**Product**
Powered lower limb walking exoskeleton for gait training, supplied with two forearm crutches.

**Who needs it**
Rehabilitation clinics. Patients with weak or paralysed legs practise walking, sitting and standing. They balance on the crutches while one helper walks behind.

**Wearers**
- Up to 100 kg, 160 to 190 cm tall
- Hip to knee 390 to 470 mm; knee to sole 450 to 545 mm; hips 340 to 400 mm wide
- One helper resets leg lengths and hip width without tools
- Wearers keep their own shoes; up to two sizes larger is acceptable

**Movement and loads**
- One step of 300 to 400 mm every 1.2 to 1.5 s
- Hip: 95° flexion, 15° extension; knee: 100° flexion
- Must move a completely limp leg
- Carries 1,000 N standing, and 1,000 N if the wearer sinks down in the frame
- Wearer can sit on a flat bench with the frame on

**Safety**
- The helper needs firm handholds and an emergency stop within reach
- If power fails while the wearer is standing, the knees must not fold
- The helper must then be able to seat the wearer with the main power dead

**Limits**
- At most 27.2 kg, including crutches, shoes and tablet
- Passes through an 800 mm doorway, crutches aside
- Runs 3.8 hours at an average of 75 W
- Indoor use

**Must work with**
- Our standard battery pack: 25.55 V, 5.7 Ah, 20 A, 70 × 135 × 42 mm
- An 8 inch tablet, 200 × 125 × 9 mm, carried on the frame
- Crutches to ISO 11334-1

**Volume and cost**
- 60 frames a year
- Build cost aim: 24,000 euro a frame, with tooling spread over the first year's output

Processes and suppliers are open.

**Design reasoning**

**What a limp leg asks of the frame**

1. **Hip load.** I take a limp leg as 6.5 kg on the thigh cuff, 4.7 kg on the shank cuff and 1.5 kg on the foot. Held out straight at the longest settings, it asks for 9.81 × (6.5 × 0.33 + 4.7 × 0.63 + 1.5 × 1.08) = 66 Nm. With the frame's own leg I estimate 102 Nm at a 480 mm thigh and 490 mm shank. That is a short peak, not a continuous load.

2. **Speed.** If the knee bends 60° in half of a 1.2 s step, its peak speed is about π/2 × 60 / 0.6 = 157°/s.

3. **Drive hips and knees, spring the ankles.** The motor, reducer and brake for a driven ankle weigh 1.165 kg before any housing. At 1.01 m from the hip they add 11.5 Nm, which takes the hip past the 110 Nm its reducer can give. A sprung ankle also needs no cable below the knee.

**Four joints from one drive**

4. **Motor beside the joint.** Stacking motor and brake on the reducer makes each housing about 86 mm thick. Side by side, joined by a toothed belt, they fit in 62 mm. In the doorway that leaves about 52 mm a side instead of 28.

5. **Ratio.** The belt gives 36/24 and the strain wave gear 101, so 151.5 in all. The motor's rated 0.54 Nm gives 0.54 × 151.5 × 0.7 = 57 Nm; I rate the joint at 50. The reducer limits the peak to 110 Nm. At 183°/s the motor turns at 4,620 rpm. The reducer's crossed roller bearing also carries the joint; 1,000 N along the longest shank tips the knee's by about 117 Nm, still to be set against the maker's limit.

6. **Brake on the motor shaft.** A spring-applied 0.62 Nm brake holds 0.62 × 151.5 = 94 Nm at the joint. At the longest leg, with the knee bent 14°, 1,000 N passes about 62 mm from the knee and asks for 62 Nm.

7. **Housing.** It is milled from 6061 with 5 mm walls and a 7 mm floor, pocketed to 3 mm under the reducer, brake and board. Reducer, motor and board stand on one face, so their seats are cut in one set-up. A 12 mm lever in 7075 leaves through a slot in the round end. Steel stops limit its swing.

**Leg lengths that cannot creep**

8. **Pegs, not friction.** With two faces at a friction of 0.15, holding 1,000 N needs 3.3 kN of clamping, too much to trust to every pull on a lever. Each length lock has four 3 mm steel pegs that bite 2.5 mm, in 5 mm steps. Cam levers hold them in.

9. **Two thigh slides.** The foot stands well inboard of the drives. At the longest shank, 1,000 N along the leg acts about 163 mm inboard of the outer slide. That slide alone, 5 mm thick with 44 mm left beside its slot, would see 163,000 / (44 × 5² / 6) = 890 MPa, far over 7075's yield. An inner rail 67.5 mm away turns the moment into a push of 1,000 × 163 / 67.5 = 2.4 kN. Its pegs then bear with 2,400 / (4 × 3 × 2.5) = 80 MPa.

10. **Shank.** The slider runs 7° inward to bring the foot under the wearer. A 3 mm spring steel keeper shuts the channel's mouth, where the foot load pries the slider out.

**A foot inside the wearer's shoe**

11. **Plate in the shoe.** A plate under the shoe would raise the wearer and catch the floor. Underlay, plate and insole make 5 + 2 + 2 = 9 mm and replace the shoe's own insole. A plate of 266 mm, right for a large foot, would be too long for a 160 cm wearer, whose foot I take as 0.15 × 1,600 = 240 mm, so the plate is 235 mm long. Cork and foam run on to 266 mm under longer toes. They hold by double-sided tape, and a second pair of each, cut to the plate's outline, is to come with the frame for small shoes but isn't drawn yet.

12. **Foot bracket.** A 5 mm stirrup in 42CrMo4 carries the plate to the ball of the foot. It is bent soft round a 10 mm inner radius, then hardened to 40 HRC. I estimate 700 MPa with 1,000 N at the ball, against a yield of 1,100. Fatigue at the bend, loaded at every step, isn't shown and must be worked out.

13. **Ankle.** Two sprung plungers hold the unloaded foot 2° toe up. Stop screws set the travel, and the front one can be turned in to support a limp stance leg. A jack screw sets the foot's side tilt and carries 1,000 × 64 / 26 = 2.5 kN.

**Holding the body without squeezing it**

14. **Cuffs.** Peak knee torque puts 110 / 0.139 = 790 N on the shank cuff and 110 / 0.160 = 690 N on the thigh cuff. Rolled 2 mm 7075 shells take it, with foam inside and ratchet straps in front; their bending beside the saddles has yet to be calculated.

15. **Pelvis.** Each 7075 hip arm pivots on a slider that runs in a 6061 beam. A crank and screw set each side's width, and two levers clamp it. A strap between the hip housings catches a sinking wearer. Skids on the hip cowls meet a bench 90 mm behind the hip axis, clear of the cable grips.

**Power, and the loss of it**

16. **Packs.** The run needs 75 × 3.8 = 285 Wh. One pack holds 146 Wh, so I fit two. Their 40 A matches four drives at 10 A each but leaves nothing for the other circuits' 1.4 A, so the controller must cap the drives at 38.6 A together.

17. **Stop and release.** The stop button on the right handle cuts the supply to the relays, gate drivers and brakes, so the brakes close. A guarded button for each leg opens its brakes from a reserve battery and shorts the motors, so the joints fold slowly.

18. **Cables.** One braided cable runs from a plug at the back to each hip, and a second loops across the thigh's adjustable gap to the knee.

**Making 60 a year**

At about 20,000 euro, a mould for the back case alone would add 333 euro to each frame, more than I expect a printed case to cost. The cost aim therefore rules out moulds and favours one drive design in mirrored housings.

- Milled: housings, levers, slides, shanks, ankles, arms and beam. 7075 running parts are anodised.
- Laser-cut: covers, back plate, footplates and shells. The footplates' countersinks follow in a jig.
- Nylon powder printed: cowls, case, lid and handle pod. The lid's screw slots allow 0.5 mm either way for print scatter.
- Turned and ground: motor and input shafts, and ankle pins.
- Bent tube: handles.
- Cut and sewn: pads, belts and straps.
- Bought: motors, reducers, brakes, encoders, timing belts, cam levers, buckles and crutch grips.

**Assembly and service**

1. Rivet belts and shoulder straps to the bare back plate; add beam, arms, handles, case and electronics.
2. Build each motor aside in its can, with brake, encoder and pulley.
3. Fit reducer, lever, input shaft, motor and board into each housing.
4. Join both housings with the inner rail, lay the leg's cables, close the housings and add the outer slide.
5. Add cuffs, shank, ankle and footplate.
6. Fix each leg to its arm with two dowels and three screws, then plug it in at the back.
7. Fit the lid, back pad, seat strap and shoes.

For service, the lid opens with six screws and the cushions peel off.

**Check against the brief**

- **Wearer sizes:** met for leg length and hip width; missed for limbs over 535 mm round the thigh or 450 mm round the calf, which the cuffs don't close round. Thigh 370 to 490 mm, shank 420 to 590 mm. Hip housings stand 320 to 460 mm apart, with about 405 mm clear between the strap posts at the widest setting and full inward tilt.
- **Tool-free setting:** met for lengths and hip width. Foot side tilt and the thigh cuff's sideways position need a key.
- **Own shoes:** to be tested in small sizes. The 235 mm plate is shorter than a 240 mm foot, but the bracket's upright reaches 36 mm out from the foot's middle, which a narrow shoe may not allow. Shoes take the 9 mm stack if they are a size or two larger.
- **Joint range:** met at the hip, 108° and 21° against 95° and 15°. The knee has 112° at its stop, but an estimated 105° with both cuffs right back, too near the 100° needed to count as met; measure where the cuffs touch before the controller's limit of 102° is fixed.
- **Step pace:** met on speed, 183 against 157°/s, and on length: 400 mm asks for asin(200 / 840) = 14° each way at the shortest leg's hip; walking torque to be tested.
- **Limp leg:** to be tested. The hip is over its rating when the leg is held straight, and long settings use up most of the margin to 110 Nm. Work out the torque through a whole step at the longest leg first; a root mean square over 50 Nm or a peak over 110 asks for a larger drive.
- **1,000 N standing and in the strap:** to be tested, also with the legs tilted fully inward, which raises the load on inner rail and joint bearings; work both out first.
- **Bench:** to be tested, and only with a high one. With the thigh cuff forward the frame rests on its skids. With the cuff right back, its arm stands 128 mm behind the thigh's axis, 38 mm beyond the skids, and takes the load first: its clamp must be proved by calculation for that, or the skids deepened.
- **Handholds and stop:** met in layout, with two 140 mm grips and the button 114 mm above the right one. Their firmness isn't shown: size tubes and bolts for the helper's pull in a fall.
- **Power failure:** missed in deep bends and with the load on the heel, else to be tested. With 1,000 N in line with hip and ankle, one brake should hold a knee bent up to about 20° at the longest leg. Deeper, or with the load on the heel, it can slip.
- **Seating without power:** provided; folding speed, estimated at 20°/s, to be tested. The two buttons take both of the helper's hands; a latch or a single button must free one.
- **Mass:** missed. I estimate 31.1 kg before 0.2 kg of wire, about 15% over.
- **Doorway:** met, about 700 mm wide at the widest setting.
- **Run time:** to be tested. New packs hold 291 Wh against the 285 Wh needed; wiring losses, cold or ageing can use up that 2%. A third pack, or the buyer's leave to change packs in mid-run, must cover that.
- **Battery pack:** met; each tray leaves 0.4 mm a side round the standard pack.
- **Tablet:** met; the lid's holder leaves 0.4 mm a side and 0.6 mm in thickness.
- **Indoor use:** to be tested for spills, since the lever slots are open.
- **Crutches:** the grip is bought to ISO 11334-1; the assembled crutch is to be tested.
- **Cost:** not costed. The shared drive and the absence of moulds serve it, but only quotes can settle it before release.

Other points stay open. The open lever slots can pinch a finger and let spills in, so the drive boards are to be varnished, all but their sockets; the model doesn't show that yet. When the wearer rises or sits down, 110 Nm carries half of 1,000 N only up to 220 mm behind the knee; a low bench would leave the rest to arms and helper. The wearer therefore rises from, and sits down on, only a bench so high that the load stays within 180 mm behind the knee. That asks for 500 × 0.18 = 90 Nm a knee and leaves the controller 20 Nm to lower a stalled rise slowly. The cuffs close round 535 and 450 mm; larger limbs need another shell size.

**Next steps**

None of this is in the model that follows yet, and all of it holds up its release.

1. Fit stronger knee brakes, sized for 1,000 N on the heel at the stance leg's deepest bend in a step, and for at least the 110 Nm that a drive can give in a rise; check reducer, reserve battery and the room in the housing against them.
2. Close the lever slots with guards that move with the levers and keep fingers out over the whole swing.
3. Find with a dummy how high the bench must be at each leg length to keep the load within 180 mm behind the knee, and try the slow lowering of a stalled rise on it; ask the buyer whether the clinics have such benches.
4. Back plate, beam and housings weigh only about 4.3 kg together, so they can't yield the 31.3 − 27.2 = 4.1 kg, plus what 1, 2 and any third pack add. Lighten all metal parts as far as their strength allows, and ask the buyer whether the frame may keep the rest.
5. Try the foot bracket in the shoes of 160 cm wearers. Its tongue ends 132 mm ahead of the ankle, about 132 − (0.73 × 240 − 62) = 19 mm past the ball of a 240 mm foot; if that hinders the step, small feet need a shorter bracket.
6. Add larger cuff shells for the girths of 100 kg wearers; check the knee's range with them.

design.py (build123d, millimetres) builds the pieces and their assembly, and ends with product, the parts list, where each made piece names the folder of its shop programs. Its other words: bodies: what moves as one, the first standing still; joins: how the copies of a body hold; joints: a tree, each at 0 in the pose drawn; stops: copies that meet at the end of a range; couples: gears, screws, belts and cables; followers: pushed along until they touch; springs: their two ends; order: each copy with the way it comes from, and how far; show: about six seconds of the product at work; slings: cloth or cord fast to two bodies; carries: the load of its use; yearly: how many are made in a year; spec: the ratings, loads, sizes and flows of such a product; drives: what moves each axis; tools: tool points with their payload; balances: it walks, flies, swims or balances; harnesses: wires and cables with their ends, holds and runs, cut to length. Part 1 of 5:

FILE: design.py
"""Powered lower limb exoskeleton: driven hips and knees, sprung ankles, in-shoe plates, back unit and two crutches."""

import functools
import math
from contextlib import contextmanager

from build123d import *


# ---------------------------------------------------------------- settings and pose
HIP_WIDTH, WIDTH_RANGE = 400, (320, 460)
THIGH, THIGH_RANGE = 480, (370, 490)
SHANK, SHANK_RANGE = 490, (420, 590)
TILT, TILT_RANGE = 2, (-3, 4)
EVERSION_RANGE = (0, 5)
HIP_RANGE, KNEE_RANGE, ANKLE_RANGE = (-21, 108), (-2, 112), (-15, 25)
POSE = {"left": (-3, 8), "right": (10, 13)}  # hip and knee flexion
LIMB_KG = {"thigh": 6.5, "shank": 4.7, "foot": 1.5}  # what the limp leg of a 100 kg wearer lays on each cuff and on the footplate
INDEX_PITCH, INDEX_PIN, INDEX_HOLE, INDEX_BITE = 5, 3, 3.2, 2.5  # four pegs to a lock bear with 33 MPa at 1000 N
TICK_WIDE, TICK_DEEP = 1.2, 0.3

# ---------------------------------------------------------------- drive: X along the housing, Y rearward, Z outward from its inner face
DRIVE_R, DRIVE_LEN, DRIVE_REAR, DRIVE_THICK = 60, 183, 30, 62
WALL, FLOOR, COVER = 5, 3, 3
ROOM_R, RIM, MID = DRIVE_R - WALL, DRIVE_THICK - COVER, DRIVE_THICK / 2
LEVER_SLOT = 24
SLOT_ENDS = {"hip": (-14, 9), "knee": (-50, 40)}  # front, rear
ROW_PITCH = 25
FRONT_ROW = {"hip": [6 + k * ROW_PITCH for k in range(6)], "knee": [62 + k * ROW_PITCH for k in range(3)]}
CAP_SKIN, CAP_DEEP, CAP_SCREW_X, CAP_SCREW_Z = 2, 10, 177, 15
COWL_R, COWL_START, COWL_WALL, COWL_SCREWS = 28, 60, 2, (76, 171)
GRIPS = {"hip": [(108, -25), (149, 0)], "knee": [(138, 20)]}  # place along the cowl, lean
GRIP_HOLE, CABLE_D = 22, {"hip": 7.2, "thigh": 6}  # the holes pass the bus plugs
SKID_SPAN, SKID_WIDE, SKID_WALL, SKID_REAR = (68, 135), 36, 4, 90  # the seated frame rests on the hip cowls' skids, with its hip axes so high over the bench
CABLE_NOTCH = (122, 166)
NAME_PLATE, NAME_PLATE_X, NAME_PLATE_THICK, HUB_HOLE = (52, 36), 30, 0.5, 12
SEAT = 7  # the face that reducer, motor and board stand on
GEAR_D, GEAR_FLANGE, GEAR_HIGH, GEAR_PCD, OUTPUT_PCD, OUTPUT_PILOT = 110, 18, 22.4, 102, 76, 66  # SHD-25-2SH
CENTRING, PILOT_HIGH = 0.02, 1.4  # play of the two pilots that centre the wave generator's bearings
GEAR_RATIO, PEAK_TORQUE = 101, 110  # a 100:1 set, driven out at its circular spline, and its repeated peak in Nm
LEVER_Z, LEVER_THICK, LEVER_HUB, LUG_R = SEAT + GEAR_HIGH, 12, 92, 54
LEVER_TOP = LEVER_Z + LEVER_THICK
TANG_WIDE, TANG_LEN, TANG_BOLTS = 36, 111, (74, 99)
TANG_OUT = LEVER_Z + LEVER_THICK / 2 - MID
HIP_BOLTS, HIP_DOWELS = [(74, -9), (74, 9), (99, 0)], [(88, -11), (88, 11)]
RING_D, RING_Z, RING_PCD = 64, LEVER_TOP - 1, 30
BAR_THICK, BAR_TOP, BAR_SCREWS = 6, 46.4, (18.5, 43.5)
HEAD_SCREWS = [(-7, -30), (7, -30)]
MOTOR_AT = (88.7, -14)  # centre distance of a 270-3M belt on 24 and 36 teeth
BELT_AIM = math.degrees(math.atan2(MOTOR_AT[1], MOTOR_AT[0]))
CAN_D, CAN_TOP, CAN_FOOT, CAN_EAR, CAN_WEB, LID_TOP, LID_PCD, BRAKE_PCD = 60, 43, 4, 26.5, (16.5, 19), 45.5, 55, 32
STATOR_D, STACK, LEAD_ANGLE, LEAD_Z = 50, (24, 38), 20, 39.5  # ILM 50x14
FLOAT = 0.2  # end play of the upper bearing of each shaft, whose outer ring slides in its seat
MOTOR_BEARINGS, INPUT_BEARINGS = (18, 39.5), (3, RING_Z - 5 - FLOAT)
PICKUP_SCREWS = [(19, -6), (19, 6)]
BELT_PITCH, MOTOR_TEETH, GEAR_TEETH, PULLEY_Z, PULLEY_WIDE = 3, 24, 36, 47.5, 11
BOARD_AT, DRIVE_BOARD, BOARD_THICK = (147, -15), (46, 76), 1.6
BRIDGE_Y = -18.5  # the row of power transistors
DRIVE_SOCKETS = {"J1": (0, 21), "J2": (0, 32.3), "J3": (0, -30.4), "J4": (-15.5, 11.5), "J5": (-3, 11.5), "J6": (8, 11.5), "J7": (18, 11.5)}

# ---------------------------------------------------------------- thigh slides
SLIDE_Y, SLIDE_WIDE, SLIDE_THICK, SLIDE_SPAN = -20, 56, 5, (118, 378)
KEY_WIDE, KEY_ENDS, STUDS = 12, (130, 174), (132, 174)
KEY_SCREWS = [(x, y) for x in (140, 168) for y in (-14, 14)]
THIGH_PIN_Y, RAIL_PIN_Y = 11, 9
LIFT_SPRINGS, LIFT_POCKET, LIFT_SPRING = (142, 156), 8, dict(outer=6, wire=0.6, coils=6, free=16)  # 12 N together with the pegs out
RAIL_WIDE, RAIL_THICK, RAIL_SPAN, RAIL_X, RAIL_Y = 40, 6, (112, 364), (120, 176), 12
RAIL_KEY, KEY_HIGH, NUT_THICK, SPIGOT_X, SPIGOT_D, SPIGOT_LEN = (138, 175), 7.5, 5, -11, 6, 7
SHORTER, LONGER = THIGH - THIGH_RANGE[0], THIGH_RANGE[1] - THIGH

# ---------------------------------------------------------------- cam levers
CAM_PAST, CAM_WIDE, WASHER, INDEX_PLATE, TIE_WASHER = 5, 14, 1.6, 3, 17
CLAMP_CAM, INDEX_CAM = (8, 1.5, 90), (8.5, 3, 95)  # radius, throw, angle when open
INDEX_LIFT = 2.9

# ---------------------------------------------------------------- shank and ankle: X outward, Y rearward, Z up
SHANK_DEEP, SHANK_TOP, SHANK_OUT, SHANK_IN, SLANT, SHANK_END = 50, -62, 13, -30, 7, (-40, -295)
CHANNEL, CHANNEL_BACK, LINER, LINER_SCREWS = 40, 7, 4, {-223: 0.9, -198: 0.9, -160: 0, -110: 0, -60: 0, -10: 0}  # place, and how far the head is sunk
CHANNEL_DEEP, SHANK_POCKET, KEEPER_THICK, KEEPER_SCREWS = 12.15, 12, 3, [(x, y) for x in (-47, -34, -21) for y in (-22.5, 22.5)]
SLIDER_WIDE, SLIDER_THICK, SLIDER_TOP, SLIDER_WEB, SHANK_STUD, SHANK_PIN_Y = 31.7, 12, -162, 4, -50, 6
SHANK_HOLLOW = (-17, 17, -128, -68)  # a pocket in the inner face
EVERSION_AT, EVERSION_ARM, JACK_Z = 93, 16, 26
ANKLE_Z, ANKLE_IN, ANKLE_OUT, ANKLE_HALF, ANKLE_TOP, ANKLE_CHEEK, CHEEK = -34, -24, -4, 40, 32, 5, 23
SPRING_X, SPRING_ARM, BARREL, BARREL_FLOOR, CAP_PLUG, CAP_HEAD_HIGH, GREASE_Z = -14, 26, 15, ANKLE_Z + 0.9, 8, 5, 5
# both plungers rest on their ledges with the foot 2 degrees toe up: the heel spring holds it there with 4 Nm, thrice a limp shod foot,
# and the toe spring resists forward lean with 8 to 14 Nm, up to its stop screw; a step works the heel spring from 415 to 660 MPa
ANKLE_SPRINGS = {"Toe": dict(outer=14, wire=2.8, coils=11.5, free=60), "Heel": dict(outer=14, wire=2.4, coils=11.5, free=60)}
PLUNGERS, PLUNGER_HEAD, PLUNGER_STEM = {"Toe": (-1, 0, 50), "Heel": (1, 1.8, 43)}, 5, 8  # side, nose, length
STOP_SCREWS = {"Toe": 25, "Heel": 30}  # each still fills its lock nut when it is turned right in, onto the resting plunger
ROCKER_THICK, ROCKER_ARM, ROCKER_PAD, LOBE_R, ANKLE_PIN = 12.8, 8, 10, 12, 9.98  # the bushed hub has 0.3 of end play, on an f7 pin
PIN_HEAD, PIN_GROOVE, PIN_END = (15, 1.2), (8, 1.05), 1.8  # diameter and length; groove and end to DIN 6799
BRACKET_THICK, BRACKET_WIDE, BRACKET_TOP, BRACKET_LAP, BRACKET_BEND, BRACKET_SCREWS = 5, 56, 17, 16, 10, [(y, -25) for y in (-20, 0, 20)]
BRACKET_HEEL, BRACKET_FRONT, BRACKET_RUN_OUT, TONGUE_TIP = 16, -45, -78, -132  # the bend's rear end, its front end above and below, and the tongue's tip
PLATE_DROP, PLATE_THICK, INSOLE, FOOT_IN, ANKLE_HIGH = 70, 2, 2, 64, 100  # from the foot's middle: 31 to 36 to the upright in the shoe, 40 to the joint at the ankle bone
FOOT_SCREWS = [(x, y) for x in (-10, 4) for y in (4, -98, -120)]
FOOT_OUTLINE = [(0, 70), (22, 61), (32, 30), (33, -10), (38, -60), (45, -115), (38, -160), (16, -191), (-8, -196), (-32, -174), (-45, -125), (-36, -75), (-28, -25), (-31, 30), (-22, 61)]
PLATE_OUTLINE = [(0.88 * x, 0.88 * y) for x, y in FOOT_OUTLINE]  # 235 mm long, for a 160 cm wearer's shoe; cork and foam run on under longer toes
SHOE_ROWS = [(-210, 12, 16), (-203, 26, 24), (-188, 39, 31), (-162, 50, 37), (-125, 55, 46), (-85, 53, 66), (-45, 47, 88), (0, 42, 92), (35, 40, 92), (60, 33, 88), (74, 21, 82), (80, 9, 74)]  # y, half width, height

# ---------------------------------------------------------------- cuffs: radius over the shell, centre, and angles from the outer side toward the rear
CUFF_R = {"thigh": 74, "shank": 60}
CUFF_AT = {"thigh": (-128, -8, 160), "shank": (-112, 0, -139)}
BINDING, FACING_WIDE, FACING_ARC = 9, 38, (194, 261)
PAD_HIGH, PAD_DROP, STRAP_WIDE = {"thigh": 180, "shank": 190}, {"thigh": 0, "shank": 12}, {"thigh": 68, "shank": 62}
STRAP_END, BUCKLE_AT, LADDER_LEN = {"thigh": 322, "shank": 284}, {"thigh": 297, "shank": 246}, {"thigh": 240, "shank": 280}  # let out, the cuffs close round 535 and 450 mm
SHELL_THICK, SHELL_HIGH, SHELL_ARC, FOAM, PAD_CLOTH, STRAP_THICK, STRAP_Z, STRAP_START = 2, 112, (-12, 196), 8, 2, 3, 36, 176
STRAP_RIVET, STRAP_RIVET_Z, LADDER_RIVET, LADDER_WIDE, LADDER_PITCH, BUCKLE_BED, PAWL_AT = 187, 11, -2, 24, 4, 4.5, 9
LADDER_ROOT, LADDER_EYE, BUCKLE_HALF, BUCKLE_FLOOR, TUCK_AT, RIVET_WASHER = 12, 3.4, 27, 2, 30, 1
SADDLE_ARC, SADDLE_HALF, SHELL_SCREWS = (54, 126), 14, [(angle, z) for angle in (60, 120) for z in (-9, 9)]
HOLLOW = (90, 65, 22)  # middle, half angle and depth of the thigh shell's waist, which clears the shank cuff with the knee bent
BAR_HIGH, CUFF_BAR, CUFF_KEY_Y, CUFF_KEY, KEY_HEAD, FOIL, SADDLE = 36, 10, 66, (10, 8), (18, 18, 4), (40, 34), {"thigh": 7, "shank": 9}
MOUNT_THICK, MOUNT_Z, SADDLE_SCREWS, BAR_DROP, BAR_LOW = 8, 168, (-10, 10), 28, 28
THIGH_CUFF_RANGE, THIGH_CUFF_IN, SHANK_CUFF_BACK, SHANK_CUFF_IN = (-5, 45), (-9, 15), (-25, 15), (-6, 24)  # rearward and inward, from the setting for a slim leg

# ---------------------------------------------------------------- pelvis and back, measured from the hip axis
ARM_ANGLE, ARM_WIDE, ARM_HIGH, ARM_WAIST, ARM_START = 55, 40, 46, 28, 62
BEAM_Y, BEAM_Z, BEAM_HALF, BEAM_HIGH, BEAM_WEB = 160, 115, 175, 52, 8
WIDTH_BAR, WIDTH_DEEP, WIDTH_END, WIDTH_TAIL = 40, 28, 22, -169
BOSS_WIDE, BOSS_SPAN, WIDTH_STUDS, SPINDLE_Z, SPINDLE_LEAD = 16, (115, 169), (124, 146), 8, 1.5
SPINDLE_WAY = 9  # the spindle floats, so a slider that cocks in its groove doesn't bear on it
TILT_EAR, TILT_PIVOT, EAR_THICK, SHIM = 35, 20, 8, 0.2
TILT_X = HIP_WIDTH / 2 + MID + TANG_OUT + round(BEAM_Z * math.sin(math.radians(TILT)))
NARROWER, WIDER = (HIP_WIDTH - WIDTH_RANGE[0]) / 2, (WIDTH_RANGE[1] - HIP_WIDTH) / 2
BEAM_SCREWS = [(x, y) for x in (-100, 0, 100) for y in (-13, 13)]
BACK_HALF, BACK_SPAN, BACK_THICK = 140, (10, 480), 5
CASE_BOTTOM, CASE_DEEP, CASE_WALL, LID_DEEP, POST = 161, 50, 2.5, 12, 9
CASE_SCREWS, CASE_BOSS = [(x, y) for x in (-48, 48) for y in (308, 468)], 3.2
LID_SCREWS = [(s * x, y) for s in (-1, 1) for x, y in ((133, 215), (133, 305), (127.5, 467.5))]
LID_SHIFT, LID_WELL = 0.5, 7  # how far each of the lid's screws can shift in its slot, either way, and the well for its head
PACK, PACK_AT, PACK_PAD, PACK_POST = (70, 135, 42), (92, 386), 3, 75  # seven 18650 cells in series, two in parallel
POWER_BOARD, POWER_Y, CONTROL_BOARD, CONTROL_Y, COMPUTER_Y = (156, 90), 255, (80, 50), 350, 425
POWER_SOCKETS = {"J1": (-58, 35), "J2": (58, 35), "J3": (-71, 20), "J4": (73, 20), "J5": (0, -40), "J6": (-55, -31), "J7": (55, -31), "J8": (0, 41),
                 "J9": (-20, -40), "J10": (-73, 6), "J11": (73, 6), "J12": (-71, -9), "J13": (-57, 1)}
RESERVE, RESERVE_AT, RESISTOR_AT, RESISTOR_SCREWS = (70, 36, 36), (-20, 187), (-116, 250), [(10.7, -19.8), (-10.7, 19.8)]
CONTROL_SOCKETS, BUZZER_AT = {"J1": (0, -19), "J2": (0, 19)}, (26, 9)
COMPUTER_HOLES = [(x, y) for x in (-39, 19) for y in (-24.5, 24.5)]  # Raspberry Pi pattern, 58 x 49
CABLE_OUT, RELEASE_AT, PANEL_AT, PLUG_DROOP = (236, 32), (264, 30), (287, 26), 30  # on the case's sides
GUARD_HALF, GUARD_FLOOR, GUARD_HIGH, GUARD_PIVOT, CUT_OUT_LUG = 11, 1, 11, (14, 5), 0.8
TABLET, TABLET_Y, HOLDER_SCREWS = (200, 125, 9), 400, (-50, 50)
HANDLE_D, HANDLE_WALL, HANDLE_Y, HANDLE_Z, HANDLE_X, HANDLE_BEND, HANDLE_RISE = 25, 2, 185, 17, (62, 235), 63, 168
HANDLE_BOLTS, HANDLE_BLOCK = (77, 113), (65, 125)
CLOTH, WEBBING, BELT_START, BELT_FLAT, BELT_END, BELT_FRONT = 3, 1.5, 20, 100, 52, -122
BELTS = {"corset": (208, 115, 166), "hip belt": (52, 66, 186)}  # height of its middle, width, half the waist
SHOULDER_X, SHOULDER_R, SHOULDER_ROOT, WEBBING_ROOT = 113, 100, 425, 272
BELT_RIVET_X, BELT_TAB, BELT_STRIPS = 36, 34, {"corset": (-28, 28), "hip belt": (0,)}
STRIP_RIVETS, STRIP_THICK, SHOULDER_STRIP = (-14, 14), 1.5, 22

# ---------------------------------------------------------------- sockets: nets from pin 1 on
PACK_VOLTS = 25.55
BUS = ["+24V"] * 4 + ["CANH", "ENABLE"] + ["GND"] * 4 + ["CANL", "RELEASE"]  # from the back to a hip, 20 A
KNEE_BUS = ["KNEE24V"] * 2 + BUS[4:6] + BUS[8:]  # on to the knee, behind a 10 A fuse
DRIVE_PINS = {"J1": BUS, "J2": KNEE_BUS, "J3": ["U", "V", "W"], "J4": ["+3V3", "GND", "HALL1", "HALL2", "HALL3", "NTC"], "J5": ["+3V3", "GND", "ENC_A", "ENC_B"], "J6": ["+3V3", "GND", "CLOCK", "DATA"], "J7": ["BRAKE24V", "BRAKE"]}
CONTROL_PINS = {"J1": ["+5V", "GND", "CANH", "CANL", "RUN", "STEP1", "STEP2", "BATTERY", "LEFT_LIVE", "RIGHT_LIVE"], "J2": ["+5V", "GND", "RX", "TX"]}
POWER_PINS = {"J1": ["GND", "PACK1"], "J2": ["GND", "PACK2"], "J3": ["CHARGE", "GND"], "J4": ["SWITCH", "ON"], "J5": ["ON", "ENABLE", "STEP1", "GND", "STEP2", "GND"],
              "J6": ["LEFT24V"] * 4 + BUS[4:11] + ["LEFT_RELEASE"], "J7": ["RIGHT24V"] * 4 + BUS[4:11] + ["RIGHT_RELEASE"], "J8": CONTROL_PINS["J1"],
              "J9": ["RESERVE", "GND"], "J10": ["STANDBY", "LEFT_RELEASE"], "J11": ["STANDBY", "RIGHT_RELEASE"], "J12": ["DUMP24V", "DUMP"], "J13": ["DUMP_FUSED", "DUMP24V"]}

# ---------------------------------------------------------------- crutches
CRUTCH, CRUTCH_JOINT, CRUTCH_PIN, CRUTCH_STEP, CRUTCH_TUBES, SLEEVE, FERRULE_D = 940, 360, 372, 22, (19, 22), 800, 44
CRUTCH_WALLS, CRUTCH_HOLE, CRUTCH_SINK = (1.5, 1.3), 6.2, 7.6
CRUTCH_POSE = {"left": ((510, -199), 15, 8, 7), "right": ((607, -182), 14.5, 4.5, 14)}  # tip, lean inward, lean forward, turn of the grip

PITCH = {2.5: 0.45, 3: 0.5, 4: 0.7, 5: 0.8, 6: 1, 12: 1, 16: 1, 20: 1.5, 23: 1}
CLEAR = {2.5: 2.7, 3: 3.4, 4: 4.5, 5: 5.5, 6: 6.6}
LEAD_IN, TIGHT, SEAT_N7, SEAT_H7, SEAT_BONDED, STRETCH = 0.4, 0.02, 0.01, 0.01, 0.02, 0.6
ADD, CUT = Mode.ADD, Mode.SUBTRACT
X, Y, Z = Vector(1, 0, 0), Vector(0, 1, 0), Vector(0, 0, 1)
AL, AL_HARD, AL_SHEET, STAINLESS = "aluminium 6061-T6", "aluminium 7075-T6", "aluminium 5052-H32", "stainless steel 304"
ALLOY_STEEL, SPRING_SHEET = "alloy steel 42CrMo4", "stainless spring steel 301"
DARK, BRONZE, GREY, BLACK = "#4a3a48 anodised aluminium", "#75614e anodised aluminium", "#7d7680 anodised aluminium", "#262228 anodised aluminium"
NYLON, FABRIC, LEATHER = "#242126 plastic", "#2e2832 fabric", "#332c3a leather"

# ================================================================ features
PIECES, MAKERS, HOLES, BEVELS, BANDS, COILS, MIRRORED, SYMMETRY, _building = {}, {}, {}, {}, {}, {}, {}, {}, []


def piece(name, entry, flat=None, across=None):
    """Lists a piece. It serves both sides of the robot if it is symmetric in Y, flat (its thickness along Z), or turned round across X."""
    def listed(function):
        @functools.cache
        @functools.wraps(function)
        def maker():
            _building.append(name)
            HOLES[name], BEVELS[name] = [], []
            part = function()
            _building.pop()
            return part
        maker.piece = name
        PIECES[name], MAKERS[name], SYMMETRY[name] = entry, maker, (flat, across)
        return maker
    return listed


def made(name, material, finish, flat=None, across=None, **more):
    return piece(name, {"folder": name.lower().replace(" ", "_"), "material": material, "finish": finish, **more}, flat, across)


def bought(name, sold_as, flat=None, across=None, **more):
    return piece(name, {"bought": sold_as, **more}, flat, across)


def twin(name, of):
    MIRRORED[of] = name
    return made(name, PIECES[of]["material"], PIECES[of]["finish"])


def mirror_of(maker):
    original = maker()
    with BuildPart() as part:
        add(original)
        mirror(about=Plane.XZ, mode=Mode.REPLACE)
    flip = lambda v: Vector(v.X, -v.Y, v.Z)
    HOLES[_building[-1]] = [{**h, "at": flip(h["at"]), "way": flip(h["way"])} for h in HOLES[maker.piece]]
    BEVELS[_building[-1]] = [(*map(flip, ways), size) for *ways, size in BEVELS[maker.piece]]
    return part.part


def polar(r, angle):
    return r * math.cos(math.radians(angle)), r * math.sin(math.radians(angle))


def circle_of(pcd, count, start=0):
    return [polar(pcd / 2, start + k * 360 / count) for k in range(count)]


def corners(size, inset, at=(0, 0)):
    return [(at[0] + i * (size[0] / 2 - inset), at[1] + j * (size[1] / 2 - inset)) for i in (-1, 1) for j in (-1, 1)]


def level(spots, z):
    return [(x, y, z) for x, y in spots]


def prism(points, z0, z1, mode=ADD, on=Plane.XY):
    """A polygon, extruded; a third number rounds that corner."""
    with BuildSketch(on.offset(z0)) as outline:
        Polygon(*[p[:2] for p in points], align=None)
        for x, y, r in (p for p in points if len(p) == 3):
            fillet(outline.vertices().sort_by_distance((x, y, 0))[0], r)
    extrude(outline.sketch, z1 - z0, dir=on.z_dir, mode=mode)


def block(x0, x1, y0, y1, z0, z1, r=0, mode=ADD, on=Plane.XY):
    with BuildSketch(on.offset(z0)) as outline:
        with Locations(((x0 + x1) / 2, (y0 + y1) / 2)):
            RectangleRounded(abs(x1 - x0), abs(y1 - y0), r) if r else Rectangle(abs(x1 - x0), abs(y1 - y0))
    extrude(outline.sketch, z1 - z0, mode=mode)


def disc(d, z0, z1, at=((0, 0),), mode=ADD, on=Plane.XY, bore=0):
    with BuildSketch(on.offset(z0)) as outline:
        with Locations(*at):
            Circle(d / 2)
            if bore:
                Circle(bore / 2, mode=CUT)
    extrude(outline.sketch, z1 - z0, mode=mode)


def slots(ends, wide, z0, z1, mode=CUT, on=Plane.XY):
    with BuildSketch(on.offset(z0)) as outline:
        for a, b in ends:
            with Locations(((a[0] + b[0]) / 2, (a[1] + b[1]) / 2)):
                SlotCenterToCenter(math.dist(a, b), wide, rotation=math.degrees(math.atan2(b[1] - a[1], b[0] - a[0])))
    extrude(outline.sketch, z1 - z0, mode=mode)


def sector(r0, r1, a0, a1, z0, z1, mode=ADD, at=(0, 0)):
    with BuildSketch(Plane((*at, 0), x_dir=(*polar(1, a0), 0), z_dir=(*polar(1, a0 - 90), 0))) as section:
        with Locations(((r0 + r1) / 2, (z0 + z1) / 2)):
            Rectangle(r1 - r0, z1 - z0)
    revolve(section.sketch, Axis((*at, 0), Z), a1 - a0, mode=mode)


def turned(profile, mode=ADD):
    """A profile of (diameter, z), revolved about Z."""
    with BuildSketch(Plane.XZ) as section:
        Polygon(*[(d / 2, z) for d, z in profile], align=None)
    revolve(section.sketch, Axis.Z, mode=mode)


def stepped(start, steps):
    """The profile of a shaft from (diameter, end) steps, with a lead-in at both ends."""
    points, z = [], start
    for d, end in steps:
        points, z = points + [(d, z), (d, end)], end
    first, last = steps[0][0], steps[-1][0]
    return [(0, start), (first - 2 * LEAD_IN, start), (first, start + LEAD_IN), *points[1:-1], (last, z - LEAD_IN), (last - 2 * LEAD_IN, z), (0, z)]


def blend(part, spots, r, axis=Axis.Z):
    """Rounds the edges along the axis that lie nearest to the spots."""
    edges = part.edges().filter_by(axis)
    fillet([edges.sort_by_distance(spot)[0] for spot in spots], r)


def bevel(start, end, up, out, size=1, stopped=False):
    """A lead-in along the straight edge between the faces that look up and out; a stopped one ends in the cutter's cone."""
    start, end = Vector(start), Vector(end)
    section = Plane(start, x_dir=out, z_dir=out.cross(up))
    prism([(-size, 0), (0, -size), (1, -size), (1, 1), (-size, 1)], *sorted((0, (end - start).dot(section.z_dir))), CUT, section)
    if stopped:
        add(Solid.make_cone(0, size + 1.99, size + 1.99, Plane(end + out - up * (size + 0.99), z_dir=up)), mode=CUT)
    BEVELS[_building[-1]].append((start, end, up, out, size))


def holes(spots, way, d, depth, kind="drill", blind=False, sink=0):
    """Holes from the spots inward: drilled, tapped, flat-bottomed, or, with a lead-in, reamed or bored as a seat."""
    r, sink = d / 2, d + 2 * LEAD_IN if kind in ("seat", "ream") else sink
    profile = [(0, -0.5), (sink / 2, -0.5), (sink / 2, 0), (r, sink / 2 - r)] if sink else [(0, -0.5), (r, -0.5)]
    drilled = depth
    if blind and kind == "tap":
        core, drilled = r - PITCH[d] / 2, depth + 3 * PITCH[d]
        profile += [(r, depth), (core, depth), (core, drilled), (0, drilled + 0.6 * core)]
    else:
        profile += [(r, depth), (0, depth + 0.6 * r * blind)]
    tool = Solid.revolve(Face(Wire.make_polygon([(x, 0, z) for x, z in profile])), 360, Axis.Z)
    add([tool.moved(Plane(spot, z_dir=way).location) for spot in spots], mode=CUT)
    HOLES[_building[-1]] += [dict(at=Vector(s), way=Vector(way).normalized(), d=d, depth=depth, drilled=drilled, kind=kind, blind=blind, sink=sink) for s in spots]


def tapped(spots, way, size, depth, blind=False):
    holes(spots, way, size, depth, "tap", blind)


def countersunk(spots, way, size, depth, sunk=0):
    holes(spots, way, CLEAR[size], depth, sink=2.24 * size + 2 * sunk)


def threads(spots, way, size, depth, male=False):
    return [{"male": male, "d": size, "pitch": PITCH[size], "from": Vector(s), "to": Vector(s) + way * depth} for s in spots]


def band_at(path, thick, run=math.inf):
    """Point and heading on the middle of a band, so far along it. The path has lengths and (inner radius, angle) bends."""
    point, heading = Vector(0, thick / 2, 0), X
    for leg in path:
        if isinstance(leg, tuple):
            r, sign = leg[0] + thick / 2, math.copysign(1, leg[1])
            length = min(run, r * math.radians(abs(leg[1])))
            centre, angle = point + Z.cross(heading) * r * sign, math.degrees(length / r) * sign
            point, heading = centre + (point - centre).rotate(Axis.Z, angle), heading.rotate(Axis.Z, angle)
        else:
            length = min(run, leg)
            point += heading * length
        run -= length
    return point, heading


def band_length(path, thick):
    return sum((leg[0] + thick / 2) * math.radians(abs(leg[1])) if isinstance(leg, tuple) else leg for leg in path)


def waist_line(waist, count):
    """Run and depth at even steps along the hollow of a band's edge."""
    middle, half, deep = waist
    return [(middle + half * k / count, deep * math.cos(math.pi * k / count / 2) ** 2 - 0.2) for k in range(-count, count + 1)]


def band(path, thick, wide, ends=(0, 0), pierced=(), waist=None):
    """A strip that leaves the origin along X and follows the path. Its corners are rounded, it is pierced at (run, z, diameter, length of a slot across),
    and a waist (run, half length, depth) hollows both edges."""
    marks = [band_length(path[:k], thick) for k in range(len(path) + 1)]

    def side(run, sign):
        point, heading = band_at(path, thick, run)
        return point + Z.cross(heading) * sign * thick / 2

    with BuildPart() as part:
        with BuildSketch():
            with BuildLine():
                for sign in (-1, 1):
                    for leg, a, b in zip(path, marks, marks[1:]):
                        ThreePointArc(side(a, sign), side((a + b) / 2, sign), side(b, sign)) if isinstance(leg, tuple) else Line(side(a, sign), side(b, sign))
                for run in (0, marks[-1]):
                    Line(side(run, -1), side(run, 1))
            make_face()
        extrude(amount=wide / 2, both=True)
        for run, inward, r in zip((0, marks[-1]), (1, -1), ends):
            if r:
                point, heading = band_at(path, thick, run)
                with BuildSketch(Plane(point, x_dir=heading * inward, z_dir=Z.cross(heading))):
                    Rectangle(2 * r, wide + 2)
                    with Locations((2 * r - 0.02, 0)):
                        RectangleRounded(4 * r, wide + 0.04, r, mode=CUT)
                extrude(amount=thick + r / 4, both=True, mode=CUT)
        for run, z, d, length in pierced:
            point, heading = band_at(path, thick, run)
            face = Plane(point + Z * z, x_dir=heading, z_dir=Z.cross(heading))
            slots([((0, -length / 2), (0, length / 2))], d, -thick, thick, on=face) if length else disc(d, -thick, thick, mode=CUT, on=face)
        for up in (Z, -Z) if waist else ():
            loft([Face(Wire.make_polygon([side(run, s) + up * (wide / 2 - z) for s, z in ((-2, deep), (2, deep), (2, -2), (-2, -2))])) for run, deep in waist_line(waist, 6)], mode=CUT)
    BANDS[_building[-1]] = dict(path=path, thick=thick, wide=wide, ends=ends, pierced=pierced, waist=waist)
    return part.part


# ================================================================ hip and knee drive
COVER_EDGE = 2.7
COVER_SCREWS = [*[polar(DRIVE_R - COVER_EDGE, a) for a in (75, 130, 185, 240)], *[(x, COVER_EDGE - DRIVE_R) for x in (18, 68, 118, 168)], *[(x, DRIVE_REAR - COVER_EDGE) for x in (68, 118, 173)]]
CAN_SCREWS = corners((2 * CAN_EAR, 2 * CAN_EAR), 0)
RAIL_SCREWS, MOUNT_SCREWS = [(x, SLIDE_Y + y) for x in RAIL_X for y in (-RAIL_Y, RAIL_Y)], [(x, y) for x in RAIL_X for y in (8, 22)]
BUTTON_AT, BUTTON_NECK, BUTTON_TOP = (122, 20), (9, 11.9), 14.5  # the seat strap's post holds its anchor clear of the inner rail
ANCHOR_THICK, ANCHOR_BAR, STRAP_TAIL = 2, (24, 32), 85  # the tail in degrees round the strap's bend
SEAT_WIDE, SEAT_BEND, SEAT_BACK, TAIL_GAP = 80, 52, 135, 0.08


def front_screws(joint):
    return [(x, -DRIVE_R, MID) for x in FRONT_ROW[joint]]


def cap_screws(y):
    return [(CAP_SCREW_X, y, MID + z) for z in (-CAP_SCREW_Z, CAP_SCREW_Z)]


def drive_outline():
    with BuildSketch() as outline:
        Circle(DRIVE_R)
        with Locations((0, -DRIVE_R)):
            Rectangle(DRIVE_LEN, DRIVE_R + DRIVE_REAR, align=Align.MIN)
        fillet(outline.vertices().sort_by_distance((DRIVE_R, DRIVE_REAR, 0))[0], 10.5)
    return outline.sketch


def housing(joint):
    front, rear = SLOT_ENDS[joint]
    with BuildPart() as part:
        extrude(drive_outline(), RIM)
        with BuildSketch(Plane.XY.offset(SEAT)):
            Circle(ROOM_R)
            with Locations((0, -ROOM_R)):
                Rectangle(DRIVE_LEN, ROOM_R + DRIVE_REAR - WALL, align=Align.MIN)
        extrude(amount=RIM, mode=CUT)
        # bearing boss, and pockets under the reducer, the brake and the board
        disc(86, FLOOR, SEAT, mode=CUT)
        disc(26, FLOOR, INPUT_BEARINGS[0] + 5)
        holes([(0, 0, INPUT_BEARINGS[0] + 5)], -Z, 19 - SEAT_N7, 5, "seat")
        disc(15, 1.5, FLOOR, mode=CUT)
        holes([(0, 0, 0)], Z, HUB_HOLE, 1.5)
        disc(52, FLOOR, SEAT, [MOTOR_AT], CUT)
        bx, by = BOARD_AT
        block(bx - 22.5, bx + 22.5, by - 30, by + 30, FLOOR, SEAT, 6.5, CUT)
        block(bx - 15, bx + 15, by - 39, by + 39, FLOOR, SEAT, 6.5, CUT)
        # rebate for the end cap, notch for the cables, slot for the lever
        block(DRIVE_LEN - CAP_SKIN, DRIVE_LEN, -ROOM_R, DRIVE_REAR, FLOOR, RIM, mode=CUT)
        disc(13, FLOOR, SEAT, [(DRIVE_LEN - CAP_SKIN, 6.5 - ROOM_R)], CUT)
        block(*CABLE_NOTCH, 0, DRIVE_REAR, 22, RIM, mode=CUT)
        prism([(-70, -70), (front, -70), (front, 0), (rear, 0), (rear, 70), (-70, 70)], MID - LEVER_SLOT / 2, MID + LEVER_SLOT / 2, CUT)
        tapped(level(circle_of(GEAR_PCD, 12) + [(MOTOR_AT[0] + x, MOTOR_AT[1] + y) for x, y in CAN_SCREWS], 0), Z, 4, SEAT)
        tapped(level(corners(DRIVE_BOARD, 4, BOARD_AT), 0), Z, 3, SEAT)
        tapped(level(RAIL_SCREWS + [BUTTON_AT] if joint == "hip" else MOUNT_SCREWS, 0), Z, 5, SEAT)
        if joint == "knee":  # the key that guides the inner rail, the holes for the tie stud and the rail clamp's spigot, and the name plate's screws
            slots([[(x, SLIDE_Y) for x in RAIL_KEY]], KEY_WIDE - 0.1, 0.5 - RAIL_THICK, 0, ADD)
            holes([(STUDS[1], SLIDE_Y, 0.5 - RAIL_THICK)], Z, 6.4, RAIL_THICK - 0.5 + SEAT)
            holes([(STUDS[1] + SPIGOT_X, SLIDE_Y, 0.5 - RAIL_THICK)], Z, SPIGOT_D, SPIGOT_LEN, "flat")
            tapped([(x, -DRIVE_R, z) for x, z in corners(NAME_PLATE, 4, (NAME_PLATE_X, MID))], Y, 2.5, WALL)
        tapped(level(COVER_SCREWS, RIM), -Z, 2.5, 6, blind=True)
        countersunk(front_screws(joint) + cap_screws(-DRIVE_R), Y, 3, WALL)
        countersunk(cap_screws(DRIVE_REAR), -Y, 3, WALL)
        tapped([(x, DRIVE_REAR, MID) for x in COWL_SCREWS], -Y, 3, WALL)
    return part.part


@made("Hip housing left", AL, DARK)
def make_hip_housing_left():
    return housing("hip")


@twin("Hip housing right", "Hip housing left")
def make_hip_housing_right():
    return mirror_of(make_hip_housing_left)


@made("Knee housing right", AL, DARK)
def make_knee_housing_right():
    return housing("knee")


@twin("Knee housing left", "Knee housing right")
def make_knee_housing_left():
    return mirror_of(make_knee_housing_right)


@made("Side cover", AL_SHEET, DARK, flat=COVER)
def make_side_cover():
    with BuildPart() as part:
        extrude(drive_outline(), COVER)
        slots([((KEY_ENDS[0], SLIDE_Y), (DRIVE_LEN + 10, SLIDE_Y))], KEY_WIDE + 0.2, 0, COVER)
        disc(CLEAR[5], 0, COVER, [(x, SLIDE_Y + y) for x, y in KEY_SCREWS], CUT)
        holes(level(COVER_SCREWS, COVER), -Z, CLEAR[2.5], COVER)
    return part.part


@made("End cap", AL, "#9a8a70 anodised aluminium")
def make_end_cap():
    front, rear, screw_z = -ROOM_R, DRIVE_REAR - WALL - 0.05, DRIVE_LEN - CAP_SCREW_X
    with BuildPart() as part:
        block(front, DRIVE_REAR, 0.05 - COWL_R, COWL_R - 0.05, 0, CAP_SKIN)
        disc(2 * COWL_R - 0.1, 0, CAP_SKIN, [(DRIVE_REAR, 0)])
        for x, way in ((front, 1), (rear, -1)):
            block(x, x + 7 * way, -21, 21, CAP_SKIN, CAP_DEEP, 1)
            tapped([(x, y, screw_z) for y in (-CAP_SCREW_Z, CAP_SCREW_Z)], X * way, 3, 7)
    return part.part


@made("Name plate", AL_SHEET, "#4a4648 anodised aluminium")
def make_name_plate():
    with BuildPart() as part:
        block(-NAME_PLATE[0] / 2, NAME_PLATE[0] / 2, -NAME_PLATE[1] / 2, NAME_PLATE[1] / 2, 0, NAME_PLATE_THICK, 1.5)
        disc(CLEAR[2.5], 0, NAME_PLATE_THICK, corners(NAME_PLATE, 4), CUT)
    return part.part


@bought("Hub cap", "domed blanking cap 18 mm for 12 mm hole", material="stainless steel", finish="stainless steel", grams=6)
def make_hub_cap():
    with BuildPart() as part:
        turned([(0, -1.5), (HUB_HOLE - 0.7, -1.5), (HUB_HOLE - 0.1, -1.2), (HUB_HOLE - 0.1, 0), (18, 0), (18, 1.5), (13, 3.5), (0, 4)])
    return part.part


def grip_plane(x, lean):
    return Plane((x, 0, COWL_R + 3 + abs(lean) / 5), x_dir=X.rotate(Axis.Y, lean), z_dir=Z.rotate(Axis.Y, lean))


def skid():
    """A horseshoe round the hip cable's grip: it keeps the bench off both cables, and leaves them room to turn."""
    (start, end), high, half = SKID_SPAN, SKID_REAR - DRIVE_REAR, SKID_WIDE / 2
    with BuildPart() as part:
        for wide, mode in ((SKID_WIDE, ADD), (SKID_WIDE - 2 * SKID_WALL, CUT)):
            slots([((0, 0), (end - half, 0))], wide, 0, SKID_REAR, mode)
        block(start, DRIVE_LEN, -high, high, -SKID_WIDE, SKID_WIDE, 12, Mode.INTERSECT, Plane.XZ)
        fillet(part.edges().filter_by(Axis.X).group_by(Axis.Z)[-1], 1.5)
    return part.part


def cowl(joint):
    end, r = DRIVE_LEN - CAP_SKIN - 0.3, COWL_R - 0.2
    with BuildPart() as part:
        with BuildSketch() as skin:
            Polygon((COWL_START, 0), (end, 0), (end, r), (COWL_START, r), align=None)
            fillet(skin.vertices().sort_by_distance((COWL_START, r, 0))[0], 10)
        revolve(axis=Axis.X, revolution_arc=180)
        if joint == "hip":
            add(skid())
        for grip in GRIPS[joint]:
            disc(GRIP_HOLE + 8, -21, 0, on=grip_plane(*grip))
        with BuildSketch() as room:
            Polygon((COWL_START + COWL_WALL, 0), (end, 0), (end, r - COWL_WALL), (COWL_START + COWL_WALL, r - COWL_WALL), align=None)
            fillet(room.vertices().sort_by_distance((COWL_START, r, 0))[0], 10 - COWL_WALL)
        revolve(axis=Axis.X, revolution_arc=180, mode=CUT)
        for grip in GRIPS[joint]:
            disc(GRIP_HOLE + 4, -22, -3, mode=CUT, on=grip_plane(*grip))
            disc(GRIP_HOLE, -3, 0, mode=CUT, on=grip_plane(*grip))
        wells = [(x, 0) for x in COWL_SCREWS]
        disc(10.5, 0, r - 1, wells)
        disc(7, 3, COWL_R, wells, CUT)
        disc(CLEAR[3], 0, 3, wells, CUT)
    return part.part


@made("Hip cowl", "PA12", NYLON)
def make_hip_cowl():
    return cowl("hip")


@made("Knee cowl", "PA12", NYLON)
def make_knee_cowl():
    return cowl("knee")


def output_lever(lugs):
    """Hub, tang and stop lugs; the lugs are sectors, in degrees from the tang toward the rear."""
    with BuildSketch(Plane.XY.offset(LEVER_Z)) as outline:
        for a, b in lugs:
            Polygon((0, 0), polar(80, 180 - b), polar(80, 180 - (a + b) / 2), polar(80, 180 - a), align=None)
        Circle(LUG_R, mode=Mode.INTERSECT)
        Circle(LEVER_HUB / 2)
        with Locations((-TANG_LEN / 2, 0)):
            RectangleRounded(TANG_LEN, TANG_WIDE, 6)
        at_hub = lambda v: abs(math.hypot(v.X, v.Y) - LEVER_HUB / 2) < 0.01 and v.X < 0
        at_tang = lambda v: abs(math.hypot(v.X, v.Y) - LUG_R) < 0.01 and abs(abs(v.Y) - TANG_WIDE / 2) < 0.01
        fillet([v for v in outline.vertices() if at_hub(v) or at_tang(v)], 3.5)
    extrude(outline.sketch, LEVER_THICK)
    for z, up in ((LEVER_TOP, Z), (LEVER_Z, -Z)):
        bevel((-TANG_LEN, -TANG_WIDE / 2, z), (-TANG_LEN, TANG_WIDE / 2, z), up, -X)
    disc(OUTPUT_PILOT - CENTRING, LEVER_Z - PILOT_HIGH, LEVER_Z)
    disc(RING_D + 0.2, RING_Z, LEVER_TOP, mode=CUT)
    disc(RING_D - 5, RING_Z - 8, RING_Z, mode=CUT, bore=RING_PCD + 7)  # lightens the hub
    holes([(0, 0, RING_Z)], -Z, 19 + SEAT_H7, 5 + 2 * FLOAT, "seat")
    disc(16.5, LEVER_Z - PILOT_HIGH, RING_Z, mode=CUT)
    holes(level(circle_of(OUTPUT_PCD, 12, 15), LEVER_TOP), -Z, CLEAR[4], LEVER_THICK)
    holes(level(circle_of(OUTPUT_PCD, 12, 15), LEVER_TOP), -Z, 7.5, 4, "flat")
    tapped(level(circle_of(RING_PCD, 3), RING_Z), -Z, 2.5, 7, blind=True)


@made("Hip lever", AL_HARD, BLACK)
def make_hip_lever():
    with BuildPart() as part:
        output_lever([(-35, 35)])
        holes([(-x, y, LEVER_TOP) for x, y in HIP_BOLTS], -Z, 6.2, LEVER_THICK)
        holes([(-x, y, LEVER_TOP) for x, y in HIP_DOWELS], -Z, 6.04, LEVER_THICK, "ream")
    return part.part


@made("Knee lever right", AL_HARD, BLACK)
def make_knee_lever_right():
    with BuildPart() as part:
        output_lever([(-86, 30)])
        holes([(-x, -TANG_WIDE / 2, MID + TANG_OUT) for x in TANG_BOLTS], Y, 6.2, TANG_WIDE)
    return part.part


@twin("Knee lever left", "Knee lever right")
def make_knee_lever_left():
    return mirror_of(make_knee_lever_right)


def stop_bar(joint):
    """Lies behind the front row of screws; its end stops the lever's lug, and its step carries the encoder bracket."""
    end = FRONT_ROW[joint][-1] + 6
    with BuildPart() as part:
        prism([(0, LEVER_Z), (3.6, LEVER_Z), (3.6, MID - 5), (end, MID - 5), (end, MID + 5), (58, MID + 5), (49, BAR_TOP), (0, BAR_TOP)], 0, BAR_THICK)
        tapped([(x, MID, BAR_THICK) for x in FRONT_ROW[joint]], -Z, 3, BAR_THICK)
        tapped([(x, BAR_TOP, BAR_THICK / 2) for x in BAR_SCREWS], -Y, 2.5, 5, blind=True)
    return part.part


@made("Hip stop bar", STAINLESS, "stainless steel", flat=BAR_THICK)
def make_hip_stop_bar():
    return stop_bar("hip")


@made("Knee stop bar", STAINLESS, "stainless steel", flat=BAR_THICK)
def make_knee_stop_bar():
    return stop_bar("knee")


@made("Stop block", "stainless steel 303", "stainless steel")
def make_stop_block():
    with BuildPart() as part:
        sector(47, 54.8, -21, 21, 0, 11)
        holes(level([polar(GEAR_PCD / 2, a) for a in (-15, 15)], 11), -Z, 4.3, 11)
    return part.part


INPUT_SHAFT = stepped(INPUT_BEARINGS[0], [(10, 8), (10.99, 27), (13, INPUT_BEARINGS[1]), (10, PULLEY_Z), (7.98, PULLEY_Z + PULLEY_WIDE)])
MOTOR_SHAFT = stepped(6, [(8, 23), (10, 23.5), (29.94, 38), (32, 39), (10, MOTOR_BEARINGS[1]), (8, PULLEY_Z + PULLEY_WIDE)])
# the journals are ground to k5, and drawn at their nominal size
KEY_SEAT, FLAT = ((0, 17), (0, 23)), 3.5  # DIN 6885 key 4 x 4 x 10


@made("Input shaft", ALLOY_STEEL, "blackened steel")
def make_input_shaft():
    with BuildPart() as part:
        turned(INPUT_SHAFT)
        slots([KEY_SEAT], 4, 3, 7, on=Plane.YZ)
        block(FLAT, 5, -4, 4, PULLEY_Z + 2, PULLEY_Z + PULLEY_WIDE, mode=CUT)
    return part.part


@made("Motor shaft", ALLOY_STEEL, "blackened steel")
def make_motor_shaft():
    with BuildPart() as part:
        turned(MOTOR_SHAFT)
        holes(level(circle_of(20, 6), 39), -Z, 6.5, 15.5)  # lighten the rotor's hub
        block(FLAT, 5, -4, 4, 6, 15, mode=CUT)
        block(FLAT, 5, -4, 4, PULLEY_Z + 2, PULLEY_Z + PULLEY_WIDE, mode=CUT)
    return part.part


@made("Motor can", AL, "aluminium")
def make_motor_can():
    with BuildPart() as part:
        disc(CAN_D, SEAT, CAN_TOP)
        block(-32, 32, -32, 32, SEAT, SEAT + CAN_FOOT, 5)
        disc(50, SEAT, CAN_WEB[0], mode=CUT)
        disc(47.5, CAN_WEB[1], CAN_TOP, mode=CUT)
        holes([(0, 0, CAN_TOP)], -Z, STATOR_D + 0.05, CAN_TOP - STACK[0], "seat")
        disc(21, CAN_WEB[1], MOTOR_BEARINGS[0] + 5)
        holes([(0, 0, MOTOR_BEARINGS[0] + 5)], -Z, 16 + SEAT_BONDED, 5, "seat")
        disc(13.5, CAN_WEB[0], CAN_WEB[1], mode=CUT)
        countersunk(level(circle_of(BRAKE_PCD, 3), CAN_WEB[1]), -Z, 3, CAN_WEB[1] - CAN_WEB[0])
        slots([((x - 1, y), (x + 1, y)) for x, y in CAN_SCREWS], CLEAR[4], SEAT, SEAT + CAN_FOOT)  # belt tension
        slots([(polar(18, a), polar(36, a)) for a in (-LEAD_ANGLE, LEAD_ANGLE)], 10, 35, CAN_TOP)  # phase and Hall leads
        block(20, 33, -5, 5, SEAT, CAN_WEB[0], mode=CUT)  # brake leads
        tapped(level(circle_of(LID_PCD, 4, 45), CAN_TOP), -Z, 2.5, 7, blind=True)
    return part.part


MOTOR_LID = [(13.5, LID_TOP), (CAN_D, LID_TOP), (CAN_D, CAN_TOP), (STATOR_D, CAN_TOP), (STATOR_D, 42), (22, 42), (22, 39.5), (16.8, 39.5), (16 + SEAT_H7, 39.9), (16 + SEAT_H7, 44.5 + FLOAT), (13.5, 44.5 + FLOAT)]

@made("Motor lid", AL, "aluminium")
def make_motor_lid():
    with BuildPart() as part:
        turned(MOTOR_LID)
        holes(level(circle_of(LID_PCD, 4, 45), LID_TOP), -Z, CLEAR[2.5], LID_TOP - CAN_TOP)
        tapped(level(PICKUP_SCREWS, LID_TOP), -Z, 2.5, 3.5)
    return part.part


@made("Encoder bracket", AL_SHEET, "aluminium", flat=2)
def make_encoder_bracket():
    with BuildPart() as part:
        prism([(12, -54.8, 2), (48, -54.8, 2), (48, -37, 2), (36, -25, 2), (-12, -25, 2), (-12, -36, 2)], 0, 2)
        disc(CLEAR[2.5], 0, 2, HEAD_SCREWS + [(x, BAR_THICK / 2 - ROOM_R) for x in BAR_SCREWS], CUT)
    return part.part


def bare_board(size, pegs=()):
    with BuildPart() as part:
        block(-size[0] / 2, size[0] / 2, -size[1] / 2, size[1] / 2, 0, BOARD_THICK)
        disc(3.2, 0, BOARD_THICK, corners(size, 4), CUT)
        if pegs:
            disc(3, 0, BOARD_THICK, pegs, CUT)
    return part.part


@made("Drive board", "FR4", "green", across=X)
def make_drive_board():
    return bare_board(DRIVE_BOARD, [(x, DRIVE_SOCKETS["J3"][1] - 2.3) for x in (-8, 8)])  # for the pegs of the Mega-Fit header


@bought("Thermal pad", "thermal gap pad 40 x 9 x 4.5, 3 W/mK", material="silicone", finish="#7f8fb0 rubber", grams=4)
def make_thermal_pad():
    with BuildPart() as part:
        block(-20, 20, -4.5, 4.5, 0, SEAT - FLOOR + 0.5)  # squeezed between the bridge and the housing's floor
    return part.part


REDUCER = "strain wave reducer SHD-25-100-2SH with sealed crossed roller bearing"
MOTOR = "frameless brushless motor ILM 50x14, 24 V 260 W, with Hall sensors and thermistor"
BRAKE = "spring-applied brake 24 V 5 W, 48 mm, 0.62 Nm"  # holds 94 Nm at the joint
OUTPUT_HOLES, BRAKE_HOLES = level(circle_of(OUTPUT_PCD, 12, 15), LEVER_Z), level(circle_of(BRAKE_PCD, 3), CAN_WEB[0])


@bought("Flexspline", REDUCER, material="steel", finish="steel", grams=450)
def make_flexspline():
    """With the crossed roller bearing's outer ring."""
    top = SEAT + GEAR_FLANGE
    with BuildPart() as part:
        turned([(GEAR_D - 1, SEAT), (GEAR_D - CENTRING, SEAT + 0.5), (GEAR_D - CENTRING, top), (88, top), (88, SEAT + 1.2), (62.2, SEAT + 1.2), (62.2, 27), (61.2, 27), (61.2, SEAT + 0.5), (86, SEAT + 0.5), (86, SEAT)])
        disc(93.7, SEAT, SEAT + 1.15, mode=CUT, bore=89.3)
        holes(level(circle_of(GEAR_PCD, 12), top), -Z, CLEAR[4], GEAR_FLANGE)
    return part.part


@bought("Circular spline", REDUCER, material="steel", finish="steel", grams=350, threads=threads(OUTPUT_HOLES, -Z, 4, 10))
def make_circular_spline():
    """With the crossed roller bearing's inner ring."""
    with BuildPart() as part:
        disc(87.9, SEAT + 2.4, LEVER_Z, bore=62.4)
        holes([(0, 0, LEVER_Z)], -Z, OUTPUT_PILOT, 1.8, "seat")
        tapped(OUTPUT_HOLES, -Z, 4, 10)
    return part.part


@bought("Wave generator", REDUCER, material="steel", finish="steel", grams=110)
def make_wave_generator():
    with BuildPart() as part:
        turned([(11, 8), (12.9, 8), (12.9, 10), (22, 10), (22, 20.7), (61, 20.7), (61, 27), (11, 27)])
        block(0, 7.3, -2, 2, 12, 27, mode=CUT)
    return part.part


@bought("Shaft key", "parallel key DIN 6885 A 4x4x10", material="steel", finish="steel", grams=1)
def make_shaft_key():
    with BuildPart() as part:
        slots([KEY_SEAT], 3.98, 3, 7, ADD, Plane.YZ)
    return part.part


@bought("Reducer seal", "ORING 90x1.5")
def make_reducer_seal():
    with BuildPart() as part:
        Torus(45.75, 0.75)
    return part.part


@bought("Stator", MOTOR, material="steel", finish="copper", grams=108)
def make_stator():
    with BuildPart() as part:
        disc(STATOR_D, *STACK, bore=37)
        disc(46, STACK[0] - 4, STACK[1] + 3.5, bore=37)
    return part.part


@bought("Rotor", MOTOR, material="steel", finish="steel", grams=27)
def make_rotor():
    with BuildPart() as part:
        disc(36, 23.5, 38, bore=30)
    return part.part


@bought("Brake body", BRAKE, material="steel", finish="blackened steel", grams=105, threads=threads(BRAKE_HOLES, -Z, 3, 5))
def make_brake_body():
    with BuildPart() as part:
        disc(48, 4, CAN_WEB[0], bore=17)
        disc(39, 6.9, 9.1, mode=CUT)
        tapped(BRAKE_HOLES, -Z, 3, 5)
    return part.part


@bought("Brake disc", BRAKE, material="steel", finish="steel", grams=15)
def make_brake_disc():
    with BuildPart() as part:
        disc(16, 6, 14, bore=8.04)
        disc(38, 7, 9, bore=12)
        block(FLAT + 0.03, 5, -3, 3, 6, 14)
    return part.part


def pulley_r(teeth):
    return teeth * BELT_PITCH / (2 * math.pi) - 0.38


def pulley(teeth, flanges):
    r = pulley_r(teeth)
    with BuildPart() as part:
        with BuildSketch():
            Circle(r)
            with PolarLocations(r - 0.3, teeth):
                Circle(0.95, mode=CUT)
        extrude(amount=PULLEY_WIDE)
        for z in (0, PULLEY_WIDE - 0.8)[:flanges]:
            disc(2 * r + 3.5, z, z + 0.8)
        disc(8.02, 0, PULLEY_WIDE, mode=CUT)
        block(FLAT + 0.03, 5, -3, 3, 2.1, PULLEY_WIDE)  # the flat carries the torque; the set screw only keeps the pulley on
        tapped([(r, 0, PULLEY_WIDE / 2)], -X, 4, r - 2)
    return part.part


PULLEY_THREAD = threads([(4, 0, PULLEY_WIDE / 2)], X, 4, 6)


@bought("Motor pulley", "timing pulley HTD 3M, 24 teeth, two flanges, D-bore 8", material="aluminium", finish="aluminium", grams=10, threads=PULLEY_THREAD)
def make_motor_pulley():
    return pulley(MOTOR_TEETH, 2)


@bought("Reducer pulley", "timing pulley HTD 3M, 36 teeth, one flange, D-bore 8", material="aluminium", finish="aluminium", grams=24, threads=PULLEY_THREAD)
def make_reducer_pulley():
    return pulley(GEAR_TEETH, 1)


@bought("Timing belt", "timing belt HTD 270-3M-9", flat=9, material="rubber", finish="black rubber", grams=6)
def make_timing_belt():
    span, big, small = math.hypot(*MOTOR_AT), pulley_r(GEAR_TEETH), pulley_r(MOTOR_TEETH)
    wrap = math.degrees(math.acos((big - small) / span))
    with BuildPart() as part:
        with BuildSketch():
            for more, mode in ((1.3, ADD), (0, CUT)):
                a = [Vector(polar(big + more, BELT_AIM + turn)) for turn in (wrap, 180, -wrap)]
                b = [Vector(MOTOR_AT) + Vector(polar(small + more, BELT_AIM + turn)) for turn in (-wrap, 0, wrap)]
                with BuildLine():
                    ThreePointArc(*a)
                    Line(a[2], b[0])
                    ThreePointArc(*b)
                    Line(b[2], a[0])
                make_face(mode=mode)
        extrude(amount=9)
    return part.part


@bought("Joint encoder ring", "absolute magnetic encoder ring 64 mm", material="steel", finish="blackened steel", grams=40)
def make_joint_encoder_ring():
    with BuildPart() as part:
        disc(RING_D, RING_Z, RING_Z + 2, bore=16.5)
        disc(CLEAR[2.5], RING_Z, RING_Z + 2, circle_of(RING_PCD, 3), CUT)
    return part.part


@bought("Joint encoder head", "absolute encoder read head, SSI, 3.3 V", material="FR4", finish="green plastic", grams=4, threads=threads([(x, 0, 0) for x, y in HEAD_SCREWS], -Z, 2.5, 3.6))
def make_joint_encoder_head():
    with BuildPart() as part:
        block(-11, 11, -5, 5, -3.6, 0, 1)
        tapped([(x, 0, 0) for x, y in HEAD_SCREWS], -Z, 2.5, 3.6)
    return part.part


@bought("Motor encoder ring", "incremental magnetic encoder ring 26 mm", material="steel", finish="blackened steel", grams=5)
def make_motor_encoder_ring():
    with BuildPart() as part:
        disc(26, PULLEY_Z - 1.5, PULLEY_Z, bore=8.05)
    return part.part


@bought("Motor encoder head", "incremental encoder read head, 3.3 V", material="FR4", finish="black plastic", grams=2)
def make_motor_encoder_head():
    with BuildPart() as part:
        block(13.5, 23, -9, 9, LID_TOP, LID_TOP + 4.5, 1)
        disc(CLEAR[2.5], LID_TOP, LID_TOP + 4.5, PICKUP_SCREWS, CUT)
    return part.part


def ring(bore, outside, wide):
    with BuildPart() as part:
        disc(outside, 0, wide, bore=bore)
    return part.part


def coil(spring, length):
    COILS[_building[-1]] = {**spring, "fitted": length}
    return ring(spring["outer"] - 2 * spring["wire"], spring["outer"], length)  # the room that the coil fills


@bought("Input bearing inner", "BEARING 6800")
def make_input_bearing_inner():
    return ring(10, 12.9, 5)


@bought("Input bearing outer", "BEARING 6800")
def make_input_bearing_outer():
    return ring(13, 19, 5)


@bought("Motor bearing inner", "BEARING 688")
def make_motor_bearing_inner():
    return ring(8, 10.6, 5)


@bought("Motor bearing outer", "BEARING 688")
def make_motor_bearing_outer():
    return ring(10.7, 16, 5)


def cord_grip(cable):
    """Opens along one side to go round the cable, and is squeezed shut by its hole."""
    bore, hole = CABLE_D[cable], GRIP_HOLE
    with BuildPart() as part:
        turned([(bore + 4, -5.5), (hole, -5.5), (hole + 1.5, -3), (hole, -3), (hole, 0), (hole + 4, 0), (hole + 4, 2), (bore + 7, 3), (bore + 3, 10), (bore, 10), (bore, -2)])
    return part.part


@bought("Cord grip", "split strain relief grommet for 6 mm cable, 22 mm hole", material="rubber", finish="black rubber", grams=4)
def make_cord_grip():
    return cord_grip("thigh")
